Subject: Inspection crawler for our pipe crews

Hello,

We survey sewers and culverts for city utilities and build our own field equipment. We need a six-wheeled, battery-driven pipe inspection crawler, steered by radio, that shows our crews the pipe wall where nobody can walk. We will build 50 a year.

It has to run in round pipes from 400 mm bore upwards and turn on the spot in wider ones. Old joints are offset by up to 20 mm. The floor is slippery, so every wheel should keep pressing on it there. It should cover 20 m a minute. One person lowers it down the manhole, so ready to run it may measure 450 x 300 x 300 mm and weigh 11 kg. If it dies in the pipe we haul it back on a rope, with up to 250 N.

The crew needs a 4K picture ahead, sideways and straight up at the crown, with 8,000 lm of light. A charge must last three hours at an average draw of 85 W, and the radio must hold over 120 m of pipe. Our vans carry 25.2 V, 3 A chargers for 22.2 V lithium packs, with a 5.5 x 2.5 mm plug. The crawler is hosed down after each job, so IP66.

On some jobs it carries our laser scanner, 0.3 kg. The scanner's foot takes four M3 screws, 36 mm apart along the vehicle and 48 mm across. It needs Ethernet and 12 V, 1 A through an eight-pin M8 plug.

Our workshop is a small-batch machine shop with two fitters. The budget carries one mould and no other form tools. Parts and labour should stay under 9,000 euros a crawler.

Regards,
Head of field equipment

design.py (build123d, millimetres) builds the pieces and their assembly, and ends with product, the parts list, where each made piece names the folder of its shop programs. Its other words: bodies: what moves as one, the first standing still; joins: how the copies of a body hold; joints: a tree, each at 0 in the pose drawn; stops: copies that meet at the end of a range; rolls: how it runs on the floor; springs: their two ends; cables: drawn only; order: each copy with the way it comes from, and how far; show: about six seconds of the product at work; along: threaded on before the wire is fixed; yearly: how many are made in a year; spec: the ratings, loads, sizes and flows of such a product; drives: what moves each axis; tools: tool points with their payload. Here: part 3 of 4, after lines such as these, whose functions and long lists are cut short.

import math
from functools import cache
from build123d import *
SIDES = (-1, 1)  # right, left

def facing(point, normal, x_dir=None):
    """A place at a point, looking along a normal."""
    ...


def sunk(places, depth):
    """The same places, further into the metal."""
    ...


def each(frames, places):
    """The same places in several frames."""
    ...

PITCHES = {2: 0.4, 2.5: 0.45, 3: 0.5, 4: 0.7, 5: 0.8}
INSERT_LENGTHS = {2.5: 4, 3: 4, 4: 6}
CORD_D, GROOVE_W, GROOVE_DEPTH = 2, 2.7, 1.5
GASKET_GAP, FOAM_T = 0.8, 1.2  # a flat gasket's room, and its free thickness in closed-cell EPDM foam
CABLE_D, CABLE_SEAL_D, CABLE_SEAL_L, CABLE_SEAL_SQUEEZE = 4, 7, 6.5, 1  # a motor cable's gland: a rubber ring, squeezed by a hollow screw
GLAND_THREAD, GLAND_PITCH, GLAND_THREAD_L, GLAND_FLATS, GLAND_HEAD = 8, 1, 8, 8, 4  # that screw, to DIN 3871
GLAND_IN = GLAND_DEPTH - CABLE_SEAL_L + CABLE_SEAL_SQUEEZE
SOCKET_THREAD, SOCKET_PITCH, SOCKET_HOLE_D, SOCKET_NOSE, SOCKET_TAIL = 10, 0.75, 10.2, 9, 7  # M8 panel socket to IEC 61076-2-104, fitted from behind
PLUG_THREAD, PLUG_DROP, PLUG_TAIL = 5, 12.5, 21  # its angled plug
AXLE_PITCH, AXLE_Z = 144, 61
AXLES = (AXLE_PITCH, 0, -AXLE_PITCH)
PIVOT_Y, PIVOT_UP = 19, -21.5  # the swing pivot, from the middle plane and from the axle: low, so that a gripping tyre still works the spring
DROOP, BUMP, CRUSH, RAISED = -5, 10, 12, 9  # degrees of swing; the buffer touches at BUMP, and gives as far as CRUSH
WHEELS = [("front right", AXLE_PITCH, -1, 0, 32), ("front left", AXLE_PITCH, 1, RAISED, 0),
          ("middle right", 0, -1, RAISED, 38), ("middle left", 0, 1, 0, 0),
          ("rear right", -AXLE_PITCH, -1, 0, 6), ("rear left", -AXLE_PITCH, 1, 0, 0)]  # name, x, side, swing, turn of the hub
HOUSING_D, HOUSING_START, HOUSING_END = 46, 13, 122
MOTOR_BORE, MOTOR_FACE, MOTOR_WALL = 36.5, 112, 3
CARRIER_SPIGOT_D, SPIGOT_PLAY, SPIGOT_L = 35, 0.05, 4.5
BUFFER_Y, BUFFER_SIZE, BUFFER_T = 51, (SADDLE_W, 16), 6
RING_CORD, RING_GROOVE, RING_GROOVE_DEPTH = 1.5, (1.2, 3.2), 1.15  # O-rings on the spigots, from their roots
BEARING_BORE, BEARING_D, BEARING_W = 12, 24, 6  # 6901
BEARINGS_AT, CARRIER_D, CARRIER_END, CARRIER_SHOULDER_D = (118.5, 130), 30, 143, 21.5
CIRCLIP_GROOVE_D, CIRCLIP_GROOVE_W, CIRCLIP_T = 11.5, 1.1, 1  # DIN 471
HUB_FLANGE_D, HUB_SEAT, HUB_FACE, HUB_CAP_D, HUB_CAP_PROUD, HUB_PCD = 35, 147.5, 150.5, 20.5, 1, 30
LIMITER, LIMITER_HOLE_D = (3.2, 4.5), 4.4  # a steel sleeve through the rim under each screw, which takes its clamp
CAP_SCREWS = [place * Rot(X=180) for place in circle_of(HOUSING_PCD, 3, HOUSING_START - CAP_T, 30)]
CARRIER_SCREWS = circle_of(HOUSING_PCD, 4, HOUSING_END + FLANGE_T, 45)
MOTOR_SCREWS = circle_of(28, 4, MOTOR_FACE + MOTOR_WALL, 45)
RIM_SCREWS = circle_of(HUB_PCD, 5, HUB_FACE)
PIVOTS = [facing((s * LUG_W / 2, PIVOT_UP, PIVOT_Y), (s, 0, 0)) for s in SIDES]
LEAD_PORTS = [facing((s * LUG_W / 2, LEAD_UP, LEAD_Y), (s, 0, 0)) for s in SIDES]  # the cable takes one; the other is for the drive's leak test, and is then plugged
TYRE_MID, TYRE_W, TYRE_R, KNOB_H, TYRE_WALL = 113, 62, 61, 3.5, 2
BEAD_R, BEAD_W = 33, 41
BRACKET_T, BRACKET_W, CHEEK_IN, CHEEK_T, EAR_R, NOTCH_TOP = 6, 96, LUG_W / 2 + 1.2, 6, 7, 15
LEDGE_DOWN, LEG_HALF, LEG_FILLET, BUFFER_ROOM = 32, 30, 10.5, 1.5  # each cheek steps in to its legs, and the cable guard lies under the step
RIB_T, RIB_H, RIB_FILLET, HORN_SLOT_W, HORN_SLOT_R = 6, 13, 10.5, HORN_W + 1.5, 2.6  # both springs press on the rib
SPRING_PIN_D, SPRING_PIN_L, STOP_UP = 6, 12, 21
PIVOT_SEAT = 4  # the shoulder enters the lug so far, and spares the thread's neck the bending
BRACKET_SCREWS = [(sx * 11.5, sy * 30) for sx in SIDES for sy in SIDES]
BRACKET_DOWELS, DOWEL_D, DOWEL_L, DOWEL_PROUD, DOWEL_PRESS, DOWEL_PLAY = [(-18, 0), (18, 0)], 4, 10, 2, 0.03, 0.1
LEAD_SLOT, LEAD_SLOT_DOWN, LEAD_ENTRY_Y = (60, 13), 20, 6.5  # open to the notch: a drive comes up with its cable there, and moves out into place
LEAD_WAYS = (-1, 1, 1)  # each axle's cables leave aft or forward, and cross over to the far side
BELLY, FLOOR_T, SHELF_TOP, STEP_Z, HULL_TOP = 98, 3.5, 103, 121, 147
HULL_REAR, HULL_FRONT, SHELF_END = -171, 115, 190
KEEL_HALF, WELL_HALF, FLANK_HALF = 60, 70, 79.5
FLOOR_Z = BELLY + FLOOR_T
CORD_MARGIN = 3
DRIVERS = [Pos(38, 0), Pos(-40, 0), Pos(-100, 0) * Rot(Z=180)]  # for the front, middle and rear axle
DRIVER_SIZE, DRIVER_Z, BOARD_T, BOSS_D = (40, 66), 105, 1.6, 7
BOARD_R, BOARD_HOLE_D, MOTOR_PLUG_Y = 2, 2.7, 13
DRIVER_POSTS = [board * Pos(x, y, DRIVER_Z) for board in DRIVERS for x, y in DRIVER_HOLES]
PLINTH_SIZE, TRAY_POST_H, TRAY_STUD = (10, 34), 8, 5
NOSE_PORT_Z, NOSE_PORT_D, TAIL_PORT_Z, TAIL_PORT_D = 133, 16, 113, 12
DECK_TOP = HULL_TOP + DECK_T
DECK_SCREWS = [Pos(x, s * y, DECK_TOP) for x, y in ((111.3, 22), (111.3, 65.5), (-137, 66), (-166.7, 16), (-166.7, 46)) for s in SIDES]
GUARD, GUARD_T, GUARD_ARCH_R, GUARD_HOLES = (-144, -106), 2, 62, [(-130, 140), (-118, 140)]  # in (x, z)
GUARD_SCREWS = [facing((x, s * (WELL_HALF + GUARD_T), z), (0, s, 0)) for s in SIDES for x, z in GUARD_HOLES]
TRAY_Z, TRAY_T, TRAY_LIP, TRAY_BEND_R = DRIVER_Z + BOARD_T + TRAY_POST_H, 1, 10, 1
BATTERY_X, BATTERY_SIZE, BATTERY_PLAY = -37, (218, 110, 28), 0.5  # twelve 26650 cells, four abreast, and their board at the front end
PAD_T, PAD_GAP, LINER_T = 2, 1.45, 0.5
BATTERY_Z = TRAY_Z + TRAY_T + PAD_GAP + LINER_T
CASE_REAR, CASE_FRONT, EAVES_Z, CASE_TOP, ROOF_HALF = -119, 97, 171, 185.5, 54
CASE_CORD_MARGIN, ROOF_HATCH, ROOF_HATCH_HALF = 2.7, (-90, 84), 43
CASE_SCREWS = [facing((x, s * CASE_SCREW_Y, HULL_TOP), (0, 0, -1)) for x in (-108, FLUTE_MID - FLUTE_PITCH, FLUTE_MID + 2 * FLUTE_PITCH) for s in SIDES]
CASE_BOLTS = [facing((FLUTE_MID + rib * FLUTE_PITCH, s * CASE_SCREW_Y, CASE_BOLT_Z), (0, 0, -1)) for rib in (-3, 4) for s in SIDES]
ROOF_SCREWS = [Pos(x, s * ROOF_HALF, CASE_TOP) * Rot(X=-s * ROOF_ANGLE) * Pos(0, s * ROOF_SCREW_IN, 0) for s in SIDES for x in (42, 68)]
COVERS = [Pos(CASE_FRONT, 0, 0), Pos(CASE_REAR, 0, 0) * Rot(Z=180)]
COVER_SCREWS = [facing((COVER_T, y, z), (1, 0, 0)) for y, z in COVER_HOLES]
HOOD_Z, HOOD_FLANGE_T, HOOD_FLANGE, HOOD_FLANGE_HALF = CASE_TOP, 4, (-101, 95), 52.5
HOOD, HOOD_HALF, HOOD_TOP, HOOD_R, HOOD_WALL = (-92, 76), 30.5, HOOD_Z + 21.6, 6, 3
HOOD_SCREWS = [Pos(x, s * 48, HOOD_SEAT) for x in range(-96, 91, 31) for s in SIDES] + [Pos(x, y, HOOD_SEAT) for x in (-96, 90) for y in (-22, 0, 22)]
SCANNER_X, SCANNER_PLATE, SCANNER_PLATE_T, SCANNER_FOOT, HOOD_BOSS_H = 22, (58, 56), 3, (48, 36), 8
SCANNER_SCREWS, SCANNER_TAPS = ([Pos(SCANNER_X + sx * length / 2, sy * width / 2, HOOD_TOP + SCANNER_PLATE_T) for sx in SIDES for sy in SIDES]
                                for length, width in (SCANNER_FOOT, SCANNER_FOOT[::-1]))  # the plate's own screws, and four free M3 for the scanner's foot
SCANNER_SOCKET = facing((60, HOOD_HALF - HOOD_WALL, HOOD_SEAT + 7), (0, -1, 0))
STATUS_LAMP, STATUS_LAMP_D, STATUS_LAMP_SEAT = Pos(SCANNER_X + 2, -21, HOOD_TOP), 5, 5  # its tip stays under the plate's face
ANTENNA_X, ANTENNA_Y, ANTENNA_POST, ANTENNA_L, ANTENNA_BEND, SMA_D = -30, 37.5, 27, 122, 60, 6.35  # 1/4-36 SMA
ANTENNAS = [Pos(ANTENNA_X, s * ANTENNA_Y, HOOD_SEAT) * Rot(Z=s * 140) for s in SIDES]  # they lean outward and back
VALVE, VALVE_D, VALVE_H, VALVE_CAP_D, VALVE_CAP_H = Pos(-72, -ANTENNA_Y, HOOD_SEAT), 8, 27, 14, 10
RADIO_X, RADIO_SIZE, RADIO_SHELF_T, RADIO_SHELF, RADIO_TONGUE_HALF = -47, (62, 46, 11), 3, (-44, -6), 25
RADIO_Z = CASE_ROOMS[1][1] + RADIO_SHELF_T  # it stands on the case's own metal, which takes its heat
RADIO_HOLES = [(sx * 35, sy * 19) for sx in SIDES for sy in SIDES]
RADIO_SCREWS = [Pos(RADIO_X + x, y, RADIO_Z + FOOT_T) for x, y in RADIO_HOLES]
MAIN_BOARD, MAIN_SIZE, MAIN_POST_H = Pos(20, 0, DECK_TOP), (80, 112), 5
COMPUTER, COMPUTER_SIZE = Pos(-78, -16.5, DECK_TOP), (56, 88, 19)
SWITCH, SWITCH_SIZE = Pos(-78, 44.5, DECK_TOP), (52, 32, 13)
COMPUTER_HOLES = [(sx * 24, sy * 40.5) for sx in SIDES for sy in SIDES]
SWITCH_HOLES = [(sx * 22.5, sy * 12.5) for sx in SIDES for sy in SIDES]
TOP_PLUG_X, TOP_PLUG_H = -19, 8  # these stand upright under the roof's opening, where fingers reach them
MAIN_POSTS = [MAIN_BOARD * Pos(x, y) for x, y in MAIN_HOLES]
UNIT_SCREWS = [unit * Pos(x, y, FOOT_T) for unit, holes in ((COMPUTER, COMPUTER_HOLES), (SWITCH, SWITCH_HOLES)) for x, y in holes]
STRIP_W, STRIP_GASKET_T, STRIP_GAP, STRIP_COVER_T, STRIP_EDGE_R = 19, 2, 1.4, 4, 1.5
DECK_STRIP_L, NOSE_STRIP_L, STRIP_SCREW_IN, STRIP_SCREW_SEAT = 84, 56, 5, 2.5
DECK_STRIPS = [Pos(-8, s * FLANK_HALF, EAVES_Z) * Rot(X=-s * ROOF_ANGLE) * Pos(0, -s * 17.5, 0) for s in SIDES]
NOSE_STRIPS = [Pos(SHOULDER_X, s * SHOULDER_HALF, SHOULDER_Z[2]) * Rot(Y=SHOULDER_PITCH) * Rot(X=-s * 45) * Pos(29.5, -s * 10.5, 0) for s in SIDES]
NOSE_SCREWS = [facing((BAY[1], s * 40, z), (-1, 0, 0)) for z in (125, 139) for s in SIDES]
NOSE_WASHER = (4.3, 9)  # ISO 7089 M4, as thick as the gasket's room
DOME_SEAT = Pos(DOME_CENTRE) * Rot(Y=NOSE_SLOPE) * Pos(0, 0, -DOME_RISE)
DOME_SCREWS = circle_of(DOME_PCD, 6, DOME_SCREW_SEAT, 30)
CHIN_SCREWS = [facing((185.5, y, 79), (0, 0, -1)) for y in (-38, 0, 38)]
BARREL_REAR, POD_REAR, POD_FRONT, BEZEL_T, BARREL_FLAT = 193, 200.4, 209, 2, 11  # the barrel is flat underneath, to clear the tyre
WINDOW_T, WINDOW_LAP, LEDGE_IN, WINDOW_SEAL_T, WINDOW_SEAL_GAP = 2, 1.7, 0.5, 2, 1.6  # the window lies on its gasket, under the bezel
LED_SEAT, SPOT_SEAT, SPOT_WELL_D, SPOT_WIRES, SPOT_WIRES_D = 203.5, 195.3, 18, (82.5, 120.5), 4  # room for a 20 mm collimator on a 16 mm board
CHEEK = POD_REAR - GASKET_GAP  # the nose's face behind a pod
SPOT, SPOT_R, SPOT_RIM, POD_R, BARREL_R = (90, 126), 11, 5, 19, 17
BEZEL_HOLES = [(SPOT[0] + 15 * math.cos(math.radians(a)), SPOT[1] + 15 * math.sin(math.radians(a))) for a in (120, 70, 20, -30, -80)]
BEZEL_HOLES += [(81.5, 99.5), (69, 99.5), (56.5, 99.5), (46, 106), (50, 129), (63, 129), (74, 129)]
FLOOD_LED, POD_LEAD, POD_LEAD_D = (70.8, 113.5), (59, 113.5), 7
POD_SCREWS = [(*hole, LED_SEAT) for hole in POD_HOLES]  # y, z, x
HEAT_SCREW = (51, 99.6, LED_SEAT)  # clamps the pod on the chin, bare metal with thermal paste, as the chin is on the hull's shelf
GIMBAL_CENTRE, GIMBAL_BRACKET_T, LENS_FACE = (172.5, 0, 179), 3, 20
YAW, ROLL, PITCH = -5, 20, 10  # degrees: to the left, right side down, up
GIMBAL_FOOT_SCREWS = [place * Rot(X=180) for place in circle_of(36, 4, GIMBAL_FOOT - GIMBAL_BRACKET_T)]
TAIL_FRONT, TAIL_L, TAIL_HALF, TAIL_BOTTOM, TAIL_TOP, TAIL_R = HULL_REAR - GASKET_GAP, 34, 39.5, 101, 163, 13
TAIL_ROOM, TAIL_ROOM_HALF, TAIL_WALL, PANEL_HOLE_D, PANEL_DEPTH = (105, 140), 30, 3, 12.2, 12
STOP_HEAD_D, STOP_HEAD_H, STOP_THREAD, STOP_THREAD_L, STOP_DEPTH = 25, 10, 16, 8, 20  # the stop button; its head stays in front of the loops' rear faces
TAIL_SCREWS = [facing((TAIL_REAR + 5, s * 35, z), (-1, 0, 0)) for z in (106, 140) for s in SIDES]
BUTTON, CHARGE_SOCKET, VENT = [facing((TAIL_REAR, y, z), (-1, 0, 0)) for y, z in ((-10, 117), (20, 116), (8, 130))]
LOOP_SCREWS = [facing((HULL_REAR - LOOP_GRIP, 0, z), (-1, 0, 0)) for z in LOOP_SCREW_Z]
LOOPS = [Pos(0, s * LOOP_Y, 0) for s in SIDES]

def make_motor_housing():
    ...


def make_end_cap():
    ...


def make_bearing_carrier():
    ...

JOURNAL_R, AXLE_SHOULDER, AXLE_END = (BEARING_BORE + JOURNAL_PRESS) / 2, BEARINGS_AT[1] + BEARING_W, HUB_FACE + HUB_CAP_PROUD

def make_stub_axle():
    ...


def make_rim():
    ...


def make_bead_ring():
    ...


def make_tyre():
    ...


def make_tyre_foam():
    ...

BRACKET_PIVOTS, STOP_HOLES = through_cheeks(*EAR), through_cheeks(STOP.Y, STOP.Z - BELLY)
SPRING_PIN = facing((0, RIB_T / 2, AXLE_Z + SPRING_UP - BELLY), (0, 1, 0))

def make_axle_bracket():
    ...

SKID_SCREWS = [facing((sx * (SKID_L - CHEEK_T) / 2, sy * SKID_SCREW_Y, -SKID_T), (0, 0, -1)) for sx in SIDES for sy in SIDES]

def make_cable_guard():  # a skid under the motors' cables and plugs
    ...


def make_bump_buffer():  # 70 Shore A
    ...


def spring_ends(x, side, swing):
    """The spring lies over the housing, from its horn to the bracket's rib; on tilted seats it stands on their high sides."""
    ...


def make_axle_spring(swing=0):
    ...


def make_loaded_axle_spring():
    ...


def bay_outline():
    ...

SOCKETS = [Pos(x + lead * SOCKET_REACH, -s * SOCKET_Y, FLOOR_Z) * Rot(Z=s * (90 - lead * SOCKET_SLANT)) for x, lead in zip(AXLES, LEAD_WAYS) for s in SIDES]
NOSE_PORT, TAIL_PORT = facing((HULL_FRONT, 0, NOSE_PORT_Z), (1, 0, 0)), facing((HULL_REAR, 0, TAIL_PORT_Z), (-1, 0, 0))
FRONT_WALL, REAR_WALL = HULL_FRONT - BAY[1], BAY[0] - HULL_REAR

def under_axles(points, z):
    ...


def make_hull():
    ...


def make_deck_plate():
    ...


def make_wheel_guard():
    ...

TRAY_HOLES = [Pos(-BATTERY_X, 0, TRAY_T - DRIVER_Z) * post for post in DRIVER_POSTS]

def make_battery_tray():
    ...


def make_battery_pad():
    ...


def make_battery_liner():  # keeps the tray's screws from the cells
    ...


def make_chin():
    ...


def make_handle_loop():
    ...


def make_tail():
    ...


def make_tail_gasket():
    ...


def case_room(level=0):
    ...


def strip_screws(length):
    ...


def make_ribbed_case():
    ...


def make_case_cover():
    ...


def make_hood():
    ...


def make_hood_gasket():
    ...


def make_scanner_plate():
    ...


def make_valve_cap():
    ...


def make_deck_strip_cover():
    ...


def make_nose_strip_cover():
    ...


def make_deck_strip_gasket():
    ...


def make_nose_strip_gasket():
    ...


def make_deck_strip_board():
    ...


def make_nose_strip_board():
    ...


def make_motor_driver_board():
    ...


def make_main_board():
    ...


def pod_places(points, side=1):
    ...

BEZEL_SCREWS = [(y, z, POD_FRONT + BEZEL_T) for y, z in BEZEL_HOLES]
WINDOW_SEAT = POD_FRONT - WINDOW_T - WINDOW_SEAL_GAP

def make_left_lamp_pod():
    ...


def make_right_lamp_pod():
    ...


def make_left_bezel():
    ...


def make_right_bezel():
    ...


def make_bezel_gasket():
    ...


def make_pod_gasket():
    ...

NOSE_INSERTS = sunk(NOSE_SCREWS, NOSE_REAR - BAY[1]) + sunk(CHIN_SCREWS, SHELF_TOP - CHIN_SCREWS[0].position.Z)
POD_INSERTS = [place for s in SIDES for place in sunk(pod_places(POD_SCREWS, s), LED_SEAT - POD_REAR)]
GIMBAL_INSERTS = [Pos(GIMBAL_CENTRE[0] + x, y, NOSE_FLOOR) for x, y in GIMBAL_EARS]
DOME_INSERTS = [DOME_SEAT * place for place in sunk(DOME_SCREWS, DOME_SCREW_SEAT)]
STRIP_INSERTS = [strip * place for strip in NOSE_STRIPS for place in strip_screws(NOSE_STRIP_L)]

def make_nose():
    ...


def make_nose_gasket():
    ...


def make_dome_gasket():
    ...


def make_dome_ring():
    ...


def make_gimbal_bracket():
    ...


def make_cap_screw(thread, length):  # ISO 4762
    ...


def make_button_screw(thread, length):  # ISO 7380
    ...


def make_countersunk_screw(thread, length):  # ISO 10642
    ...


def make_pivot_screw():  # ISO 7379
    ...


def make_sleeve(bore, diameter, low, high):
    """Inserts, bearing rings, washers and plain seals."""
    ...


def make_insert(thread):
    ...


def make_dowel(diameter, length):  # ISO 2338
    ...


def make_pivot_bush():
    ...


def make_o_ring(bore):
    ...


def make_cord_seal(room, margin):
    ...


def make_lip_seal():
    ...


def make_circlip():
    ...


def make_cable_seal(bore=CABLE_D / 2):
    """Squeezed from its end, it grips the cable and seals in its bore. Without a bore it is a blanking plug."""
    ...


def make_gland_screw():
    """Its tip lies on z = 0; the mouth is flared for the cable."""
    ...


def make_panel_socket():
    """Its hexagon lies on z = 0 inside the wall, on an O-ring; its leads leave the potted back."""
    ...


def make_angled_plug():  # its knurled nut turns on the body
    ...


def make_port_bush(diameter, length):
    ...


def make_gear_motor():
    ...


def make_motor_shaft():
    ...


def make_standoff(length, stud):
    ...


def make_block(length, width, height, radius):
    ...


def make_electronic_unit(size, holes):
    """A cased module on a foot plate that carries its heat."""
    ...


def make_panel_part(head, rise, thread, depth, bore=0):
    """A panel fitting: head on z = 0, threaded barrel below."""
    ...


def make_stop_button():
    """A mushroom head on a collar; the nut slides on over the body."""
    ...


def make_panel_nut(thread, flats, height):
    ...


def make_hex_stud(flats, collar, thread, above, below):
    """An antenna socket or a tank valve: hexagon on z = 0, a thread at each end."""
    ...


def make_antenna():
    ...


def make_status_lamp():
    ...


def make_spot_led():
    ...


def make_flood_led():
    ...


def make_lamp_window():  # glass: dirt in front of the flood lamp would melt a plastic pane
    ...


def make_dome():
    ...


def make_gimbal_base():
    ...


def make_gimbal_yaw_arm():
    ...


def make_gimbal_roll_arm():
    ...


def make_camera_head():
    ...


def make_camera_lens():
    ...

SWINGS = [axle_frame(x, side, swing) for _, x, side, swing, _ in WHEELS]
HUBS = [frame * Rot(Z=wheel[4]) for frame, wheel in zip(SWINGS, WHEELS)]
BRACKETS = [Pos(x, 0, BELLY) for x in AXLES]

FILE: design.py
SKIDS = [Pos((a + b) / 2, 0, BELLY - LEDGE_DOWN) for a, b in zip(AXLES, AXLES[1:])]
LEAD_SIDES = [int(LEAD_WAYS[k // 2] * wheel[2] < 0) for k, wheel in enumerate(WHEELS)]
LEADS, BLANKS = ([frame * LEAD_PORTS[port ^ spare] for frame, port in zip(SWINGS, LEAD_SIDES)] for spare in (0, 1))
PLUGS = sunk(SOCKETS, SOCKET_NOSE)
YAW_FRAME = Pos(GIMBAL_CENTRE) * Rot(Z=YAW)
ROLL_FRAME = YAW_FRAME * Rot(X=ROLL)
PITCH_FRAME = ROLL_FRAME * Rot(Y=-PITCH)
SQUEEZE = (FOAM_T - GASKET_GAP) / 2  # gaskets are drawn free, half of their squeeze into each face; lip seals and thermal pads as fitted


def along(*heights):
    return [Pos(0, 0, z) for z in heights]


def on_wall(x, side=1, thickness=FOAM_T):
    """For a flat piece drawn in (y, z) whose rear face lies at x; turned over for the right side."""
    return facing((x + thickness * (side < 0), 0, 0), (side, 0, 0), (0, side, 0))


def spring_places(swing):
    ends = [spring_ends(x, side, angle) for _, x, side, angle, _ in WHEELS if angle == swing]
    return [facing(foot, tuple((head - foot).normalized())) for foot, head in ends]


if __name__ == "__main__":
    hull, deck, case, nose, chin, tail, hood = make_hull(), make_deck_plate(), make_ribbed_case(), make_nose(), make_chin(), make_tail(), make_hood()
    housing, end_cap, carrier, stub_axle, bracket = make_motor_housing(), make_end_cap(), make_bearing_carrier(), make_stub_axle(), make_axle_bracket()
    rim, bead_ring, tyre, foam, loop = make_rim(), make_bead_ring(), make_tyre(), make_tyre_foam(), make_handle_loop()
    spring, loaded_spring, motor, motor_shaft = make_axle_spring(), make_loaded_axle_spring(), make_gear_motor(), make_motor_shaft()
    outer_ring, inner_ring = make_sleeve(16.3, BEARING_D, 0, BEARING_W), make_sleeve(BEARING_BORE, 15.8, 0, BEARING_W)
    lip_seal, circlip, pivot_screw, bush = make_lip_seal(), make_circlip(), make_pivot_screw(), make_pivot_bush()
    dowel, spring_pin, buffer = make_dowel(DOWEL_D, DOWEL_L), make_dowel(SPRING_PIN_D, SPRING_PIN_L), make_bump_buffer()
    socket, plug, blanking_plug, gland_screw = make_panel_socket(), make_angled_plug(), make_cable_seal(0), make_gland_screw()
    cable_guard, limiter = make_cable_guard(), make_sleeve(*LIMITER, HUB_SEAT - HUB_FACE, 0)
    carrier_ring, cap_ring = make_o_ring(CARRIER_SPIGOT_D - 2 * RING_GROOVE_DEPTH), make_o_ring(MOTOR_BORE - 2 * RING_GROOVE_DEPTH)
    cable_seal, bonded_seal, lead_bush = make_cable_seal(), make_sleeve(4.1, 7, 0, 1), make_sleeve(CABLE_D, POD_LEAD_D, POD_REAR - LED_SEAT, 0)
    cover, driver, pad = make_case_cover(), make_motor_driver_board(), make_battery_pad()
    window, pod_gasket, spot, flood, thermal_pad = make_lamp_window(), make_pod_gasket(), make_spot_led(), make_flood_led(), make_block(*PLINTH_SIZE, GASKET_GAP, 3)
    deck_strip = make_deck_strip_gasket(), make_deck_strip_board(), make_deck_strip_cover()
    nose_strip = make_nose_strip_gasket(), make_nose_strip_board(), make_nose_strip_cover()
    antenna_socket, guard, bezel_gasket = make_hex_stud(9, 3, SMA_D, 8.5, 8), make_wheel_guard(), make_bezel_gasket()
    strip_squeeze, strip_seat = (STRIP_GAP - STRIP_GASKET_T) / 2, STRIP_GAP + STRIP_SCREW_SEAT
    strip_places = each(DECK_STRIPS, strip_screws(DECK_STRIP_L)) + each(NOSE_STRIPS, strip_screws(NOSE_STRIP_L))
    assembly = Compound(children=[
        Location() * hull,  # Hull-1
        Location() * deck,  # Deck plate-1
        Location() * case,  # Ribbed case-1
        Location() * hood,  # Hood-1
        Location() * nose,  # Nose-1
        Location() * chin,  # Chin-1
        Location() * tail,  # Tail-1
        *[place * loop for place in LOOPS],  # Handle loop
        *[place * cover for place in COVERS],  # Case cover
        *[facing((0, y, 0), (0, -1, 0)) * guard for y in (-WELL_HALF, WELL_HALF + GUARD_T)],  # Wheel guard
        Location() * make_scanner_plate(),  # Scanner plate-1
        *[place * bracket for place in BRACKETS],  # Axle bracket
        *[place * cable_guard for place in SKIDS],  # Cable guard
        *[place * make_button_screw(2.5, 8) for place in each(SKIDS, SKID_SCREWS)],  # Cable guard screw
        *[place * housing for place in SWINGS],  # Motor housing
        *[place * end_cap for place in SWINGS],  # End cap
        *[place * carrier for place in SWINGS],  # Bearing carrier
        *[place * stub_axle for place in HUBS],  # Stub axle
        *[place * rim for place in HUBS],  # Rim
        *[place * bead_ring for place in each(HUBS, along(TYRE_MID + BEAD_W / 2))],  # Bead ring
        *[place * tyre for place in each(SWINGS, along(TYRE_MID))],  # Tyre
        *[place * foam for place in each(SWINGS, along(TYRE_MID))],  # Tyre foam
        *[place * spring for place in spring_places(0)],  # Axle spring
        *[place * loaded_spring for place in spring_places(RAISED)],  # Loaded axle spring
        *[place * motor for place in each(SWINGS, along(MOTOR_FACE))],  # Gear motor
        *[place * motor_shaft for place in each(HUBS, along(MOTOR_FACE))],  # Motor shaft
        *[place * outer_ring for place in each(SWINGS, along(*BEARINGS_AT))],  # Bearing outer ring
        *[place * inner_ring for place in each(HUBS, along(*BEARINGS_AT))],  # Bearing inner ring
        *[place * lip_seal for place in each(SWINGS, along(AXLE_SHOULDER))],  # Lip seal
        *[place * circlip for place in each(HUBS, along(BEARINGS_AT[0] - CIRCLIP_T))],  # Circlip

        *[place * carrier_ring for place in each(SWINGS, along(HOUSING_END - sum(RING_GROOVE) / 2))],  # Carrier O-ring
        *[place * cap_ring for place in each(SWINGS, along(HOUSING_START + sum(RING_GROOVE) / 2))],  # Cap O-ring
        *[place * cable_seal for place in sunk(LEADS, GLAND_IN - CABLE_SEAL_SQUEEZE / 2)],  # Cable seal
        *[place * blanking_plug for place in sunk(BLANKS, GLAND_IN - CABLE_SEAL_SQUEEZE / 2)],  # Blanking plug
        *[place * gland_screw for ports in zip(LEADS, BLANKS) for place in sunk(ports, GLAND_IN)],  # Gland screw
        *[place * socket for place in SOCKETS + [SCANNER_SOCKET]],  # Panel socket
        *[place * make_panel_nut(SOCKET_THREAD, 12, 2.5) for place in sunk(SOCKETS, FLOOR_T) + sunk([SCANNER_SOCKET], HOOD_WALL)],  # Socket nut
        *[place * plug for place in PLUGS],  # Motor plug
        SCANNER_SOCKET * Pos(0, 0, -SOCKET_NOSE) * Rot(X=180) * make_panel_part(11, 4, 8, PLUG_THREAD),  # Socket cap-1
        *[place * buffer for place in under_axles([(0, s * BUFFER_Y) for s in SIDES], BELLY - BUFFER_T)],  # Bump buffer
        TAIL_PORT * make_port_bush(TAIL_PORT_D, REAR_WALL),  # Tail port bush-1
        NOSE_PORT * Pos(0, 0, -FRONT_WALL) * Rot(X=180) * make_port_bush(NOSE_PORT_D, FRONT_WALL),  # Nose port bush-1
        *[place * Rot(X=180) * bush for place in each(BRACKETS, sunk(BRACKET_PIVOTS, CHEEK_T))],  # Pivot bush
        *[place * pivot_screw for place in each(SWINGS, sunk(PIVOTS, PIVOT_SEAT))],  # Pivot screw
        *[place * dowel for place in under_axles(BRACKET_DOWELS, BELLY + DOWEL_PROUD - DOWEL_L)],  # Dowel
        *[place * dowel for place in each(BRACKETS, sunk(STOP_HOLES, DOWEL_L))],  # Stop pin
        *[place * spring_pin for place in each(BRACKETS, sunk([SPRING_PIN], (RIB_T + SPRING_PIN_L) / 2))],  # Spring pin
        *[place * bonded_seal for place in under_axles(BRACKET_SCREWS, FLOOR_Z)[4:]],  # Bonded seal
        *[place * make_cap_screw(4, 10) for place in under_axles(BRACKET_SCREWS, SHELF_TOP)[:4] + under_axles(BRACKET_SCREWS, FLOOR_Z + 1)[4:]],  # Bracket screw
        *[place * make_button_screw(3, 8) for place in each(SWINGS, MOTOR_SCREWS)],  # Motor screw, thread lock
        *[place * make_button_screw(2.5, 8) for place in each(SWINGS, CARRIER_SCREWS)],  # Carrier screw
        *[place * make_button_screw(2.5, 8) for place in each(SWINGS, CAP_SCREWS)],  # End cap screw
        *[place * limiter for place in each(HUBS, RIM_SCREWS)],  # Compression limiter
        *[place * make_cap_screw(3, 6) for place in each(HUBS, RIM_SCREWS)],  # Rim screw, nylon patch
        Pos(0, 0, HULL_TOP - GROOVE_DEPTH + CORD_D / 2) * make_cord_seal(bay_outline(), CORD_MARGIN),  # Hull seal-1
        Pos(0, 0, DECK_TOP + GROOVE_DEPTH - CORD_D / 2) * make_cord_seal(case_room(), CASE_CORD_MARGIN),  # Case seal-1
        on_wall(HULL_FRONT - SQUEEZE) * make_nose_gasket(),  # Nose gasket-1
        *[place * make_sleeve(*NOSE_WASHER, 0, GASKET_GAP) for place in sunk(NOSE_SCREWS, FRONT_WALL + GASKET_GAP)],  # Nose washer
        on_wall(TAIL_FRONT - SQUEEZE) * make_tail_gasket(),  # Tail gasket-1
        Pos(0, 0, CASE_TOP - GASKET_GAP - SQUEEZE) * make_hood_gasket(),  # Hood gasket-1
        *[place * make_countersunk_screw(3, 10) for place in DECK_SCREWS],  # Deck screw
        *[place * make_countersunk_screw(3, 10) for place in CASE_SCREWS],  # Case screw
        *[place * make_cap_screw(3, 30) for place in CASE_BOLTS],  # Case bolt
        *[place * make_button_screw(3, 16) for place in each(COVERS, COVER_SCREWS)],  # Cover screw
        *[place * make_button_screw(3, 8) for place in HOOD_SCREWS],  # Hood screw
        *[place * make_button_screw(2.5, 4) for place in ROOF_SCREWS],  # Roof screw
        *[place * make_button_screw(3, 8) for place in GUARD_SCREWS],  # Guard screw
        *[place * make_countersunk_screw(3, 8) for place in SCANNER_SCREWS],  # Plate screw
        *[place * make_cap_screw(4, 20) for place in NOSE_SCREWS],  # Nose screw
        *[place * make_cap_screw(4, 30) for place in CHIN_SCREWS],  # Chin screw
        *[place * make_cap_screw(3, 35) for place in TAIL_SCREWS],  # Tail screw
        *[place * make_cap_screw(4, 25) for place in each(LOOPS, LOOP_SCREWS)],  # Loop screw
        *[place * make_insert(4) for place in NOSE_INSERTS],  # M4 insert
        *[place * make_insert(3) for place in POD_INSERTS + GIMBAL_INSERTS + sunk(SCANNER_SCREWS, SCANNER_PLATE_T)],  # M3 insert
        *[place * make_insert(2.5) for place in DOME_INSERTS + STRIP_INSERTS],  # M2.5 insert
        Location() * make_right_lamp_pod(),  # Right lamp pod-1
        Location() * make_left_lamp_pod(),  # Left lamp pod-1
        Location() * make_right_bezel(),  # Right bezel-1
        Location() * make_left_bezel(),  # Left bezel-1
        *[on_wall(POD_FRONT - WINDOW_T, s, WINDOW_T) * window for s in SIDES],  # Lamp window
        *[on_wall(WINDOW_SEAT - (WINDOW_SEAL_T - WINDOW_SEAL_GAP) / 2, s, WINDOW_SEAL_T) * bezel_gasket for s in SIDES],  # Bezel gasket
        *[on_wall(CHEEK - SQUEEZE, s) * pod_gasket for s in SIDES],  # Pod gasket
        *[place * spot for s in SIDES for place in pod_places([(*SPOT, SPOT_SEAT)], s)],  # Spot LED
        *[place * flood for s in SIDES for place in pod_places([(*FLOOD_LED, LED_SEAT)], s)],  # Flood LED
        *[place * lead_bush for s in SIDES for place in pod_places([(*POD_LEAD, LED_SEAT)], s)],  # Lead bush
        *[place * make_cap_screw(3, 8) for s in SIDES for place in pod_places([*POD_SCREWS, HEAT_SCREW], s)],  # Pod screw
        *[place * make_countersunk_screw(2, 6) for s in SIDES for place in pod_places(BEZEL_SCREWS, s)],  # Bezel screw
        *[place * deck_strip[0] for place in each(DECK_STRIPS, along(strip_squeeze))],  # Deck strip gasket
        *[place * deck_strip[1] for place in DECK_STRIPS],  # Deck strip board
        *[place * deck_strip[2] for place in each(DECK_STRIPS, along(STRIP_GAP))],  # Deck strip cover
        *[place * nose_strip[0] for place in each(NOSE_STRIPS, along(strip_squeeze))],  # Nose strip gasket
        *[place * nose_strip[1] for place in NOSE_STRIPS],  # Nose strip board
        *[place * nose_strip[2] for place in each(NOSE_STRIPS, along(STRIP_GAP))],  # Nose strip cover
        *[place * make_button_screw(2.5, 8) for place in each(strip_places, along(strip_seat))],  # Strip screw
        DOME_SEAT * Pos(0, 0, -SQUEEZE) * make_dome_gasket(),  # Dome gasket-1
        DOME_SEAT * Pos(0, 0, GASKET_GAP) * make_dome(),  # Dome-1
        DOME_SEAT * make_dome_ring(),  # Dome ring-1
        *[DOME_SEAT * place * make_button_screw(2.5, 8) for place in DOME_SCREWS],  # Dome screw
        Pos(GIMBAL_CENTRE) * make_gimbal_bracket(),  # Gimbal bracket-1
        Pos(GIMBAL_CENTRE) * make_gimbal_base(),  # Gimbal base-1
        YAW_FRAME * make_gimbal_yaw_arm(),  # Gimbal yaw arm-1
        ROLL_FRAME * make_gimbal_roll_arm(),  # Gimbal roll arm-1
        PITCH_FRAME * make_camera_head(),  # Camera head-1
        PITCH_FRAME * facing((LENS_FACE - 0.5, 0, 0), (1, 0, 0)) * make_camera_lens(),  # Camera lens-1
        *[Pos(GIMBAL_CENTRE) * place * make_countersunk_screw(2, 6) for place in GIMBAL_FOOT_SCREWS],  # Gimbal screw
        *[place * make_button_screw(3, 8) for place in sunk(GIMBAL_INSERTS, -GIMBAL_BRACKET_T)],  # Gimbal bracket screw
        *[place * thermal_pad for place in each(DRIVERS, along(DRIVER_Z - GASKET_GAP))],  # Thermal pad
        *[place * driver for place in each(DRIVERS, along(DRIVER_Z))],  # Motor driver board
        *[place * make_standoff(TRAY_POST_H, TRAY_STUD) for place in sunk(DRIVER_POSTS, -BOARD_T)],  # Tray standoff
        Pos(BATTERY_X, 0, TRAY_Z) * make_battery_tray(),  # Battery tray-1
        *[Pos(BATTERY_X, 0, TRAY_Z) * place * make_button_screw(2.5, 5) for place in TRAY_HOLES],  # Tray screw
        *[Pos(BATTERY_X, 0, z - (PAD_T + PAD_GAP) / 2) * pad for z in (BATTERY_Z - LINER_T, HULL_TOP)],  # Battery pad
        Pos(BATTERY_X, 0, BATTERY_Z - LINER_T) * make_battery_liner(),  # Battery liner-1
        Pos(BATTERY_X, 0, BATTERY_Z) * make_block(*BATTERY_SIZE, 2),  # Battery-1
        *[place * make_sleeve(BOARD_HOLE_D, 5, 0, MAIN_POST_H) for place in MAIN_POSTS],  # Board spacer
        MAIN_BOARD * Pos(0, 0, MAIN_POST_H) * make_main_board(),  # Main board-1
        *[place * make_button_screw(2.5, 10) for place in sunk(MAIN_POSTS, -MAIN_POST_H - BOARD_T)],  # Board screw
        COMPUTER * make_electronic_unit(COMPUTER_SIZE, COMPUTER_HOLES),  # Computer-1
        SWITCH * make_electronic_unit(SWITCH_SIZE, SWITCH_HOLES),  # Ethernet switch-1
        Pos(RADIO_X, 0, RADIO_Z) * make_electronic_unit(RADIO_SIZE, RADIO_HOLES),  # Radio-1
        *[place * make_button_screw(2.5, 8) for place in UNIT_SCREWS + RADIO_SCREWS],  # Unit screw
        *[Pos(place.position) * antenna_socket for place in ANTENNAS],  # Antenna socket
        *[Pos(place.position) * make_panel_nut(SMA_D, 8, 2) for place in sunk(ANTENNAS, HOOD_FLANGE_T)],  # Antenna socket nut
        *[place * make_antenna() for place in ANTENNAS],  # Antenna
        VALVE * make_hex_stud(11, 4, VALVE_D, VALVE_H, 8),  # Test valve-1
        VALVE * Pos(0, 0, -HOOD_FLANGE_T) * make_panel_nut(VALVE_D, 10, 3),  # Test valve nut-1
        VALVE * Pos(0, 0, VALVE_H - 5) * make_valve_cap(),  # Valve cap-1
        STATUS_LAMP * Pos(0, 0, -STATUS_LAMP_SEAT - 1) * make_status_lamp(),  # Status lamp-1
        BUTTON * make_stop_button(),  # Stop button-1
        BUTTON * Pos(0, 0, -TAIL_WALL) * make_panel_nut(STOP_THREAD, 18, 2),  # Stop button nut-1
        CHARGE_SOCKET * make_panel_part(16, 6, 12, PANEL_DEPTH, 9),  # Charge socket-1
        VENT * make_panel_part(16, 6, 12, 10),  # Vent-1
        *[place * make_panel_nut(12, 14, 2) for place in sunk([CHARGE_SOCKET, VENT], TAIL_WALL)],  # Panel nut
    ])

# ================================================================ The product


def made(material, finish, **more):
    return {"material": material, "finish": finish, **more}


def bought(name, material, finish, grams, *threads):
    return {"bought": name, "material": material, "finish": finish, "grams": grams, **({"threads": list(threads)} if threads else {})}


def thread(male, d, place, start, end, pitch=None):
    """A thread along the z of a place."""
    return {"male": male, "d": d, "pitch": pitch or PITCHES[d], "from": xyz(place * Pos(0, 0, start)), "to": xyz(place * Pos(0, 0, end))}


def xyz(where):
    return [round(v, 3) for v in (where.position if isinstance(where, Location) else Vector(where))]


def way(place, local=(0, 0, 1)):
    """A direction of a place, in the product's frame."""
    return [round(v, 5) for v in (place * Pos(local)).position - place.position]


def copies(name, count, lot=0):
    """The names of one lot of copies."""
    return [f"{name}-{lot * count + k + 1}" for k in range(count)]


def put(names, direction, travel=30):
    return {"put": [names] if isinstance(names, str) else names, "from": list(direction), "travel": travel}


def first(name):
    return {"put": [name]}


def group(name, *steps):
    return {"group": name, "steps": list(steps)}


def back(direction):
    return [-v for v in direction]


ALUMINIUM, BRIGHT, BLACK, PRINTED, STAINLESS = "aluminium 6061-T6", "aluminium", "black anodised", "black plastic", "stainless steel"
MADE = {
    **{name: made(ALUMINIUM, BRIGHT) for name in ("Hull", "Deck plate", "Ribbed case", "Chin", "Handle loop")},
    **{name: made(ALUMINIUM, BLACK) for name in ("Axle bracket", "Motor housing", "End cap", "Bearing carrier", "Left lamp pod", "Right lamp pod",
                                                 "Left bezel", "Right bezel", "Dome ring", "Scanner plate", "Valve cap")},
    **{name: made("ASA", PRINTED) for name in ("Nose", "Hood", "Case cover", "Tail", "Rim", "Bead ring", "Gimbal bracket")},  # the first four are sealed with black paint
    **{name: made("foam", "black foam") for name in ("Nose gasket", "Tail gasket", "Hood gasket", "Pod gasket", "Dome gasket",
                                                     "Deck strip gasket", "Nose strip gasket")},  # closed-cell EPDM
    **{name: made("rubber EPDM", "black rubber") for name in ("Bezel gasket", "Bump buffer")},
    **{name: made("FR4", "green") for name in ("Main board", "Motor driver board")},
    **{name: made("FR4", "white") for name in ("Deck strip board", "Nose strip board")},
    **{name: made("PC", "clear") for name in ("Deck strip cover", "Nose strip cover")},
    **{name: made("stainless steel 304", STAINLESS) for name in ("Axle spring", "Loaded axle spring")},
    "Stub axle": made("stainless steel 420", STAINLESS),  # the seal's land is hardened and plunge-ground
    "Tyre": made("rubber NR", "black rubber"),
    "Wheel guard": made("acetal (POM)", PRINTED),
    "Battery tray": made("aluminium 5052-H32", BRIGHT),
    "Cable guard": made("aluminium 5052-H32", BLACK),
    "Battery liner": made("PC", PRINTED),
    "Battery pad": made("foam", "dark grey foam"),
}
SCREWS = {  # all go in with thread lock; where a screw passes through plastic, which that would craze, it has a nylon patch
    "Bracket screw": "ISO4762 M4x10", "Nose screw": "ISO4762 M4x20", "Chin screw": "ISO4762 M4x30", "Loop screw": "ISO4762 M4x25",
    "Case screw": "ISO10642 M3x10", "Case bolt": "ISO4762 M3x30", "Tail screw": "ISO4762 M3x35", "Pod screw": "ISO4762 M3x8",
    "Rim screw, nylon patch": "ISO4762 M3x6", "Cover screw": "ISO7380 M3x16", "Deck screw": "ISO10642 M3x10",
    **dict.fromkeys(("Motor screw, thread lock", "Hood screw", "Guard screw", "Gimbal bracket screw"), "ISO7380 M3x8"),
    **dict.fromkeys(("Carrier screw", "End cap screw", "Cable guard screw", "Strip screw", "Dome screw", "Unit screw"), "ISO7380 M2.5x8"),
    "Roof screw": "ISO7380 M2.5x4", "Tray screw": "ISO7380 M2.5x5", "Board screw": "ISO7380 M2.5x10", "Plate screw": "ISO10642 M3x8",
    **dict.fromkeys(("Bezel screw", "Gimbal screw"), "ISO10642 M2x6"),
}
GEAR_MOTOR = "planetary gear motor 36 mm, 24 V 30 W, 71:1, 3 N m at 63 rpm, with Hall encoder and suppression capacitors"
GIMBAL = "3-axis gimbal camera with brushless direct-drive motors and encoders, 4K, 1/1.7 inch sensor, Ethernet, 11-25 V 5 W"
HERE = Location()
BOUGHT = {
    **{name: {"bought": size, "finish": STAINLESS, "material": "stainless steel A2"} for name, size in SCREWS.items()},
    **{f"M{d} insert": {"bought": f"INSERT M{d}x{length}"} for d, length in INSERT_LENGTHS.items()},
    "Bearing outer ring": {"bought": "BEARING 6901"},
    "Bearing inner ring": {"bought": "BEARING 6901"},
    "Nose washer": {"bought": "ISO7089 M4", "finish": STAINLESS, "material": "stainless steel A2"},
    **{name: {"finish": STAINLESS, "material": "stainless steel A2", "bought": f"ISO2338 {d}x{length}"}
       for name, d, length in (("Dowel", DOWEL_D, DOWEL_L), ("Stop pin", DOWEL_D, DOWEL_L), ("Spring pin", SPRING_PIN_D, SPRING_PIN_L))},
    "Carrier O-ring": {"bought": f"ORING 32.5x{RING_CORD}"},  # O-rings are drawn stretched into their grooves
    "Cap O-ring": {"bought": f"ORING 34x{RING_CORD}"},
    "Status lamp": {"bought": "LED 5", "finish": "green plastic"},
    "Gear motor": bought(GEAR_MOTOR, "steel", "zinc steel", 360, *[thread(False, 3, place, 0, -7) for place in sunk(MOTOR_SCREWS, MOTOR_FACE + MOTOR_WALL)]),
    "Motor shaft": bought(GEAR_MOTOR, "steel", "steel", 10),
    "Pivot screw": bought("shoulder screw ISO 7379 6 x 12, M5, A2, blackened, with nylon patch", "stainless steel", "blackened steel", 6.4, thread(True, 5, HERE, -2.4, -9.5)),
    "Pivot bush": bought("flanged plain bearing 6 x 8 x 6, self-lubricating", "acetal (POM)", "dark grey plastic", 0.3),
    "Lip seal": bought("double-lip shaft seal 15 x 24 x 5 NBR", "rubber NBR", "black rubber", 2),
    "Circlip": bought("circlip DIN 471 12 x 1, stainless", "stainless spring steel 301", STAINLESS, 0.5),
    "Cable seal": bought("cable gland's sealing ring for 4 mm cable, 4 x 7 x 6.5 NBR", "rubber NBR", "black rubber", 0.2),
    "Blanking plug": bought("cable gland's blind insert 7 x 6.5 NBR", "rubber NBR", "black rubber", 0.3),
    "Gland screw": bought("hollow pressure screw DIN 3871 for 4 mm, M8 x 1, hexagon 8, nickel-plated", "brass", "chrome", 3.5,
                          thread(True, GLAND_THREAD, HERE, GLAND_THREAD_L - GLAND_PITCH, 0, GLAND_PITCH)),
    "Compression limiter": bought("knurled compression limiter for M3, 3.2 x 4.5 x 3, stainless", "stainless steel", STAINLESS, 0.2),
    "Lamp window": bought("toughened borosilicate glass 2 mm, cut to outline, edges seamed", "glass", "clear", 5),
    "Panel socket": bought("circular connector M8 A, 8 pins, 30 V 1.5 A a pin, IP67, panel socket for rear mounting with O-ring and leads", "brass", "chrome", 5,
                           thread(True, SOCKET_THREAD, HERE, 0, -SOCKET_NOSE, SOCKET_PITCH), thread(False, 8, HERE, -SOCKET_NOSE, PLUG_THREAD + 1 - SOCKET_NOSE, 1)),
    "Socket nut": bought("panel nut M10 x 0.75", "brass", "chrome", 1, thread(False, SOCKET_THREAD, HERE, 0, -2.5, SOCKET_PITCH)),
    "Motor plug": bought("circular cable plug M8 A, 8 pins, 30 V 1.5 A a pin, IP67, angled, moulded on 4 mm PUR drag-chain cable", "TPU", PRINTED, 6, thread(True, 8, HERE, 0, PLUG_THREAD, 1)),
    "Socket cap": bought("sealing screw cap for M8 socket, IP67", "PA6", PRINTED, 0.7, thread(True, 8, HERE, 0, -PLUG_THREAD, 1)),
    **{f"{end} port bush": bought(f"open cable bush for {d} mm hole", "PA6", PRINTED, 0.5) for end, d in (("Tail", TAIL_PORT_D), ("Nose", NOSE_PORT_D))},
    "Lead bush": bought("single-cable seal for 4 mm cable, 7 mm bore", "silicone", "black rubber", 0.1),
    "Bonded seal": bought("bonded seal M4, 4.1 x 7 x 1, stainless with NBR lip", "stainless steel", STAINLESS, 0.2),
    "Hull seal": bought("O-ring 235 x 2 NBR", "rubber NBR", "black rubber", 3),
    "Case seal": bought("O-ring 205 x 2 NBR", "rubber NBR", "black rubber", 2.6),
    "Tyre foam": bought("closed-cell foam insert for 120 mm crawler tyre", "foam", "dark grey foam", 14),
    "Thermal pad": bought("thermal gap pad 1 mm, 3 W/mK", "silicone", "light grey rubber", 0.9),
    "Tray standoff": bought(f"hex standoff M2.5 x {TRAY_POST_H}, male-female", "brass", "brass", 1.3,
                            thread(True, 2.5, HERE, 0, -TRAY_STUD), thread(False, 2.5, HERE, TRAY_POST_H, TRAY_POST_H - TRAY_STUD)),
    "Board spacer": bought("round spacer M2.5 x 5, bore 2.7, outside 5, nylon", "PA6", PRINTED, 0.1),
    "Battery": bought("Li-ion battery pack 6S2P 26650, 22.2 V 12 Ah 266 Wh with protection board, balancer and thermistor", "lithium-ion cells", "blue plastic", 1250),
    "Computer": bought("embedded computer 9-28 V 15 W with IMU, conduction-cooled", "aluminium", BLACK, 150),
    "Ethernet switch": bought("Ethernet switch, 5 ports, 5-30 V 1 W", "ABS", PRINTED, 25),
    "Radio": bought("2 x 2 MIMO radio link 9-30 V 6 W, AES-128, Ethernet", "aluminium", BLACK, 55),
    "Antenna": bought(f"2.4 GHz blade antenna, SMA plug, friction knuckle at {ANTENNA_BEND} deg", "PC", PRINTED, 16, thread(False, SMA_D, HERE, 3, 9, 0.706)),
    "Antenna socket": bought("sealed SMA bulkhead socket 1/4-36 with O-ring", "brass", "blackened steel", 4, thread(True, SMA_D, HERE, 3, 8.5, 0.706), thread(True, SMA_D, HERE, 0, -8, 0.706)),
    "Antenna socket nut": bought("SMA panel nut 1/4-36", "brass", "brass", 0.5, thread(False, SMA_D, HERE, 0, -2, 0.706)),
    "Test valve": bought("clamp-in air valve M8 x 1 with O-ring, for the leak test at 70 mbar", "aluminium", BLACK, 5, thread(True, VALVE_D, HERE, VALVE_H - 8, VALVE_H, 1), thread(True, VALVE_D, HERE, 0, -8, 1)),
    "Test valve nut": bought("valve nut M8 x 1, hexagon 10", "brass", "brass", 1, thread(False, VALVE_D, HERE, 0, -3, 1)),
    "Stop button": bought("sealed latching stop button M16, red 25 mm mushroom head, turn to release, positively opening contact, IP67, 36 V 2 A", "PA6", "red plastic", 15,
                          thread(True, STOP_THREAD, HERE, 0, -STOP_THREAD_L, 1)),
    "Stop button nut": bought("panel nut M16 x 1", "brass", "brass", 1.5, thread(False, STOP_THREAD, HERE, 0, -2, 1)),
    "Charge socket": bought("sealed DC charging socket 5.5 x 2.5, M12 thread, with cap, IP67, 30 V 5 A", "brass", "blackened steel", 14, thread(True, 12, HERE, 0, -12, 1)),
    "Vent": bought("membrane vent M12 with two-way relief valve, shut from -50 to +150 mbar, IP68", "PA6", PRINTED, 4, thread(True, 12, HERE, 0, -10, 1)),
    "Panel nut": bought("panel nut M12 x 1", "brass", "brass", 1, thread(False, 12, HERE, 0, -2, 1)),
    "Spot LED": bought("power LED 6 V 2 A 12 W 1600 lm on a 16 mm metal-core board, with 20 mm collimator", "aluminium", "white", 4),
    "Flood LED": bought("three power LEDs in series, 10 V 2 A 20 W 3000 lm, on a metal-core board with a 10k thermistor", "aluminium", "white", 2),
    "Dome": bought("clear optical dome 94 mm with flange, hard-coated", "PC", "clear", 40),
    "Gimbal base": bought(GIMBAL, "aluminium", PRINTED, 28, *[thread(False, 2, place, 0, -3.8) for place in sunk(GIMBAL_FOOT_SCREWS, GIMBAL_BRACKET_T)]),
    "Gimbal yaw arm": bought(GIMBAL, "aluminium", PRINTED, 19),
    "Gimbal roll arm": bought(GIMBAL, "aluminium", PRINTED, 15),
    "Camera head": bought(GIMBAL, "aluminium", "dark grey plastic", 32),
    "Camera lens": bought(GIMBAL, "glass", "#3a4a78 plastic", 1),
}

X, Y, Z = (1, 0, 0), (0, 1, 0), (0, 0, 1)
NAMES = [wheel[0] for wheel in WHEELS]
LEVEL = [name for name, _, _, swing, _ in WHEELS if not swing]
SPRINGS = [f"Axle spring-{LEVEL.index(name) + 1}" if name in LEVEL else f"Loaded axle spring-{[n for n in NAMES if n not in LEVEL].index(name) + 1}" for name in NAMES]
SWING_PIECES = {"Motor housing": 1, "End cap": 1, "Bearing carrier": 1, "Gear motor": 1, "Bearing outer ring": 2, "Lip seal": 1, "Carrier O-ring": 1, "Cap O-ring": 1,
                "Cable seal": 1, "Blanking plug": 1, "Gland screw": 2, "Pivot screw": 2, "Motor screw, thread lock": 4, "Carrier screw": 4, "End cap screw": len(CAP_SCREWS)}
WHEEL_PIECES = {"Stub axle": 1, "Motor shaft": 1, "Bearing inner ring": 2, "Circlip": 1, "Rim": 1, "Bead ring": 1, "Tyre": 1, "Tyre foam": 1,
                "Compression limiter": 5, "Rim screw, nylon patch": 5}
BODIES = {"chassis": ["Hull-1"], "camera yaw": ["Gimbal yaw arm-1"], "camera roll": ["Gimbal roll arm-1"], "camera": ["Camera head-1", "Camera lens-1"]}
JOINTS, STOPS, DRIVES, COILS, JOINS, DRIVE_STEPS, WHEEL_STEPS = [], [], [], [], [], [], []
WHEEL_SPEED = round(math.degrees(400 / TYRE_R))  # 0.4 m/s

for k, ((name, x, side, swing, _), frame) in enumerate(zip(WHEELS, SWINGS)):
    n, out, arm, wheel = k + 1, way(frame), f"{name} swing axle", f"{name} wheel"
    outer, inner = copies("Bearing outer ring", 2, k), copies("Bearing inner ring", 2, k)
    glands, limiters = copies("Gland screw", 2, k), copies("Compression limiter", len(RIM_SCREWS), k)
    BODIES[arm] = [copy for piece, count in SWING_PIECES.items() for copy in copies(piece, count, k)]
    BODIES[wheel] = [copy for piece, count in WHEEL_PIECES.items() for copy in copies(piece, count, k)]
    JOINTS += [{"name": arm, "type": "hinge", "on": "chassis", "moves": arm, "at": [x, side * PIVOT_Y, AXLE_Z + PIVOT_UP], "axis": [side, 0, 0], "range": [DROOP - swing, BUMP - swing],
                "lifted": True},
               {"name": wheel, "type": "hinge", "on": arm, "moves": wheel, "at": xyz(frame * Pos(0, 0, TYRE_MID)), "axis": way(frame, (0, 0, side))}]
    pins = copies("Stop pin", 2, k)
    STOPS += [{"joint": arm, "at": end - swing, "between": [f"Motor housing-{n}", stop]} for end, stop in ((DROOP, pins[0]), (BUMP, f"Bump buffer-{n}"))]
    DRIVES.append({"joint": wheel, "by": [f"Gear motor-{n}", f"Motor shaft-{n}"], "rated": 3, "peak": 4.5, "speed": WHEEL_SPEED})  # the peak at the drivers' 2.5 A
    foot, head = spring_ends(x, side, swing)
    COILS.append({"copy": SPRINGS[k], "from": [arm, xyz(foot)], "to": ["chassis", xyz(head)]})
    JOINS += [*[[ring, f"Bearing carrier-{n}", "press"] for ring in (*outer, f"Lip seal-{n}")], *[[ring, f"Stub axle-{n}", "press"] for ring in inner],
              [f"Circlip-{n}", f"Stub axle-{n}", "snap"], *[[limiter, f"Rim-{n}", "press"] for limiter in limiters],
              *[[f"{piece}-{n}", f"Rim-{n}", "glue"] for piece in ("Tyre", "Bead ring")],
              *[[bush, f"Axle bracket-{k // 2 + 1}", "press"] for bush in copies("Pivot bush", 2, k) + pins], [f"Bump buffer-{n}", "Hull-1", "glue"]]
    DRIVE_STEPS += [
        group(f"{name} carrier", first(f"Bearing carrier-{n}"), put([outer[1], inner[1]], out), put(f"Lip seal-{n}", out), put(f"Stub axle-{n}", out, 40),
              put([outer[0], inner[0]], back(out)), put(f"Circlip-{n}", back(out)), put(f"Carrier O-ring-{n}", back(out))),
        group(f"{name} cap", first(f"End cap-{n}"), put(f"Cap O-ring-{n}", out)),
        group(f"{name} drive", first(f"Motor housing-{n}"), put([f"Gear motor-{n}", f"Motor shaft-{n}"], back(out), 130), put(copies("Motor screw, thread lock", 4, k), out),
              put(f"@{name} carrier", out), put(copies("Carrier screw", 4, k), out, 40), put(f"Cable seal-{n}", way(LEADS[k])), put(glands[0], way(LEADS[k])),
              put(f"@{name} cap", back(out)), put(copies("End cap screw", len(CAP_SCREWS), k), back(out)),
              put(f"Blanking plug-{n}", way(BLANKS[k])), put(glands[1], way(BLANKS[k])))]
    WHEEL_STEPS += [
        group(f"{name} tyre", first(f"Tyre-{n}"), put(f"Tyre foam-{n}", out, 70)),
        group(wheel, first(f"Rim-{n}"), put(limiters, out), put(f"@{name} tyre", out, 75), put(f"Bead ring-{n}", out)),
        put(f"@{wheel}", out, 75), put(copies("Rim screw, nylon patch", 5, k), out)]

CAMERA_AXES = [("camera yaw", "chassis", "camera yaw", Z, (-270, 270), YAW, ("Gimbal base-1", "Gimbal yaw arm-1"), 0.02),
               ("camera roll", "camera yaw", "camera roll", way(YAW_FRAME, X), (-30, 30), ROLL, ("Gimbal yaw arm-1", "Gimbal roll arm-1"), 0.012),
               ("camera pitch", "camera roll", "camera", way(ROLL_FRAME, back(Y)), (-45, 90), PITCH, ("Gimbal roll arm-1", "Camera head-1"), 0.012)]
for name, parent, child, axis, travel, drawn, motor_parts, torque in CAMERA_AXES:
    JOINTS.append({"name": name, "type": "hinge", "on": parent, "moves": child, "at": list(GIMBAL_CENTRE), "axis": list(axis), "range": [end - drawn for end in travel]})
    DRIVES.append({"joint": name, "by": list(motor_parts), "rated": torque, "peak": 2 * torque, "speed": 90})

JOINS += [
    *[[copy, f"Axle bracket-{k + 1}", "press"] for k in range(len(AXLES)) for copy in copies("Dowel", 2, k) + copies("Spring pin", 1, k)],
    *[[copy, "Hull-1", "press"] for copy in ("Tail port bush-1", "Nose port bush-1")],
    *[[copy, "Nose-1", "press"] for copy in copies("M4 insert", 7) + copies("M3 insert", 6) + copies("M2.5 insert", 10)],  # inserts are melted in, and hold by their knurl
    *[[copy, "Hood-1", "press"] for copy in copies("M3 insert", 10)[6:]], ["Status lamp-1", "Hood-1", "glue"],
    *[[f"{piece}-{n}", f"{hand} lamp pod-1", "glue"] for n, hand in ((1, "Right"), (2, "Left")) for piece in ("Spot LED", "Flood LED")],
    ["Lead bush-1", "Right lamp pod-1", "press"], ["Lead bush-2", "Left lamp pod-1", "press"],
    *[[f"{strip} strip board-{n}", seat, "glue"] for strip, seat in (("Deck", "Ribbed case-1"), ("Nose", "Nose-1")) for n in (1, 2)],
    ["Battery pad-1", "Battery tray-1", "glue"], ["Battery pad-2", "Battery-1", "glue"], ["Battery liner-1", "Battery pad-1", "glue"],
    *[[copy, "Hull-1", "glue"] for copy in copies("Thermal pad", 3)],  # self-adhesive
    *[[f"{strip} strip gasket-{n}", side, "glue"] for strip, seat in (("Deck", "Ribbed case-1"), ("Nose", "Nose-1")) for n in (1, 2) for side in (seat, f"{strip} strip cover-{n}")],
]


def strip_steps(kind, places, lot):
    return [step for k, place in enumerate(places) for step in (
        put(f"{kind} strip board-{k + 1}", way(place)), put(f"{kind} strip gasket-{k + 1}", way(place)), put(f"{kind} strip cover-{k + 1}", way(place)),
        put(copies("Strip screw", 2, lot + k), way(place)))]


def hang_drive(k):
    """With its cable on, a drive comes up near the middle, its glands in the cheeks' notch, and moves out along their slot."""
    return {"put": [f"@{NAMES[k]} drive"], "path": [[0, round(WHEELS[k][2] * LEAD_ENTRY_Y - LEADS[k].position.Y, 1), 0], [0, 0, -70]]}


def axle_steps(k):
    """Two drives and their springs go into one bracket, where the stop pins hold them; the whole is screwed under the hull."""
    bushes, screws, pins = copies("Pivot bush", 4, k), copies("Pivot screw", 4, k), copies("Stop pin", 4, k)
    return [group(f"axle {k + 1}", first(f"Axle bracket-{k + 1}"), put(copies("Dowel", 2, k), Z), put(f"Spring pin-{k + 1}", Y, 50),
                  put(pins[0::2], back(X)), put(pins[1::2], X), put(bushes[0::2], X, 12), put(bushes[1::2], back(X), 12),
                  *[hang_drive(n) for n in sorted((2 * k, 2 * k + 1), key=lambda n: WHEELS[n][3])], put([screws[0], screws[3]], back(X)), put(screws[1:3], X),
                  put(SPRINGS[2 * k:2 * k + 2], Z)),
            put(f"@axle {k + 1}", back(Z), 40), *([put(copies("Bonded seal", 4, k - 1), Z, 50)] if k else []), put(copies("Bracket screw", 4, k), Z, 60)]


DOME_AXIS = way(DOME_SEAT)
ORDER = [
    *DRIVE_STEPS,
    group("gimbal", {"put": ["Gimbal base-1", "Gimbal yaw arm-1", "Gimbal roll arm-1", "Camera head-1", "Camera lens-1"]},
          put("Gimbal bracket-1", back(Z)), put(copies("Gimbal screw", 4), back(Z))),
    group("nose", first("Nose-1"), put(copies("M4 insert", 4), back(X)), put(copies("M4 insert", 7)[4:], back(Z)), put(copies("M3 insert", 4), X),
          put(copies("M3 insert", 2, 2), Z, 60), put(copies("M2.5 insert", 6), DOME_AXIS), *[put(copies("M2.5 insert", 2, 3 + k), way(place)) for k, place in enumerate(NOSE_STRIPS)],
          *strip_steps("Nose", NOSE_STRIPS, 2), put(copies("Pod gasket", 2), X), put(["Right lamp pod-1", "Left lamp pod-1"], X), put([f"Pod screw-{n}" for n in (1, 2, 4, 5)], X),
          put(copies("Lead bush", 2) + copies("Spot LED", 2) + copies("Flood LED", 2), X),
          put("@gimbal", DOME_AXIS, 80), put(copies("Gimbal bracket screw", 2), Z, 80),
          put("Dome gasket-1", DOME_AXIS, 70), put("Dome-1", DOME_AXIS, 70), put("Dome ring-1", DOME_AXIS, 70), put(copies("Dome screw", 6), DOME_AXIS)),
    group("tail", first("Tail-1"), put(["Stop button-1", "Charge socket-1", "Vent-1"], back(X)), put(copies("Panel nut", 2) + ["Stop button nut-1"], X, 40)),
    group("deck", first("Deck plate-1"), put(copies("Board spacer", 4), Z), put("Main board-1", Z), put(copies("Board screw", 4), Z),
          put(["Computer-1", "Ethernet switch-1"], Z), put(copies("Unit screw", 8), Z)),
    group("case", first("Ribbed case-1"), *strip_steps("Deck", DECK_STRIPS, 0), put("Case seal-1", back(Z)), put("Radio-1", Z), put(copies("Unit screw", 4, 2), Z),
          *[put(copies("Roof screw", 2, k), way(strip)) for k, strip in enumerate(DECK_STRIPS)],
          *[step for k, end in enumerate((X, back(X))) for step in (put(f"Case cover-{k + 1}", end), put(copies("Cover screw", 10, k), end))]),
    group("hood", first("Hood-1"), put(copies("M3 insert", 10)[6:], Z), put("Status lamp-1", back(Z)),
          put("Scanner plate-1", Z), put(copies("Plate screw", 4), Z), put("Panel socket-7", back(Y), 20), put("Socket nut-7", Y), put("Socket cap-1", Y),
          put(copies("Antenna socket", 2) + ["Test valve-1"], Z), put(copies("Antenna socket nut", 2) + ["Test valve nut-1"], back(Z))),
    first("Hull-1"), put(copies("Panel socket", 6), Z, 60), put(copies("Socket nut", 6) + copies("Bump buffer", 6), back(Z)), put(["Tail port bush-1", "Nose port bush-1"], back(X)),
    *[step for k in range(len(AXLES)) for step in axle_steps(k)], put(copies("Motor plug", 6), back(Z)),
    put(copies("Cable guard", 2), back(Z), 70), put(copies("Cable guard screw", 8), back(Z), 40),
    put("Nose gasket-1", X), put(copies("Nose washer", 4), X), put("@nose", X, 80), put(copies("Nose screw", 4), back(X)),
    put("Chin-1", back(Z), 40), put(["Pod screw-3", "Pod screw-6"], X), put(copies("Chin screw", 3), back(Z), 40),
    put(copies("Bezel gasket", 2), X), put(copies("Lamp window", 2), X), put(["Right bezel-1", "Left bezel-1"], X), put(copies("Bezel screw", 2 * len(BEZEL_HOLES)), X),
    put("Tail gasket-1", back(X)), put("@tail", back(X)), put(copies("Tail screw", 4), back(X), 40), put(copies("Handle loop", 2), back(X)), put(copies("Loop screw", 4), back(X), 60),
    put(copies("Thermal pad", 3), Z, 50), put(copies("Motor driver board", 3), Z, 50), put(copies("Tray standoff", 12), Z, 50), put("Battery tray-1", Z, 40),
    put(copies("Tray screw", 12), Z, 40), put("Battery pad-1", Z, 40), put("Battery liner-1", Z, 40), put("Battery-1", Z, 40), put("Battery pad-2", Z), put("Hull seal-1", Z),
    put("@deck", Z, 100), put(copies("Deck screw", 10), Z), put("@case", Z, 50), put(copies("Case screw", 6), back(Z)), put(copies("Case bolt", 4), back(Z), 40),
    *[step for k, out in enumerate((back(Y), Y)) for step in (put(f"Wheel guard-{k + 1}", out), put(copies("Guard screw", 2, k), out))],
    put("Hood gasket-1", Z), put("@hood", Z), put(copies("Hood screw", 20), Z), put(copies("Antenna", 2) + ["Valve cap-1"], Z),
    *WHEEL_STEPS,
]

# ---- Cables
BEND = 3.1  # radius, in diameters
PLUG_Z, TOP_PLUG_Z, DRIVER_PLUG_Z = *(DECK_TOP + MAIN_POST_H + BOARD_T + rise for rise in (2.5, TOP_PLUG_H)), DRIVER_Z + BOARD_T + 3
MAIN_FRONT, MAIN_REAR, MAIN_ROW = (MAIN_BOARD.position.X + x for x in (MAIN_SIZE[0] / 2, -MAIN_SIZE[0] / 2, TOP_PLUG_X))
OVER_Z, ROOF_Z, ATTIC_Z = 173.5, 178, 200  # cables pass under the radio's shelf, lie in the roof's opening, or rise into the hood
SIDE_LANE, LOW_Z, LEAD_RISE = 54.5, FLOOR_Z + 2, 2.5
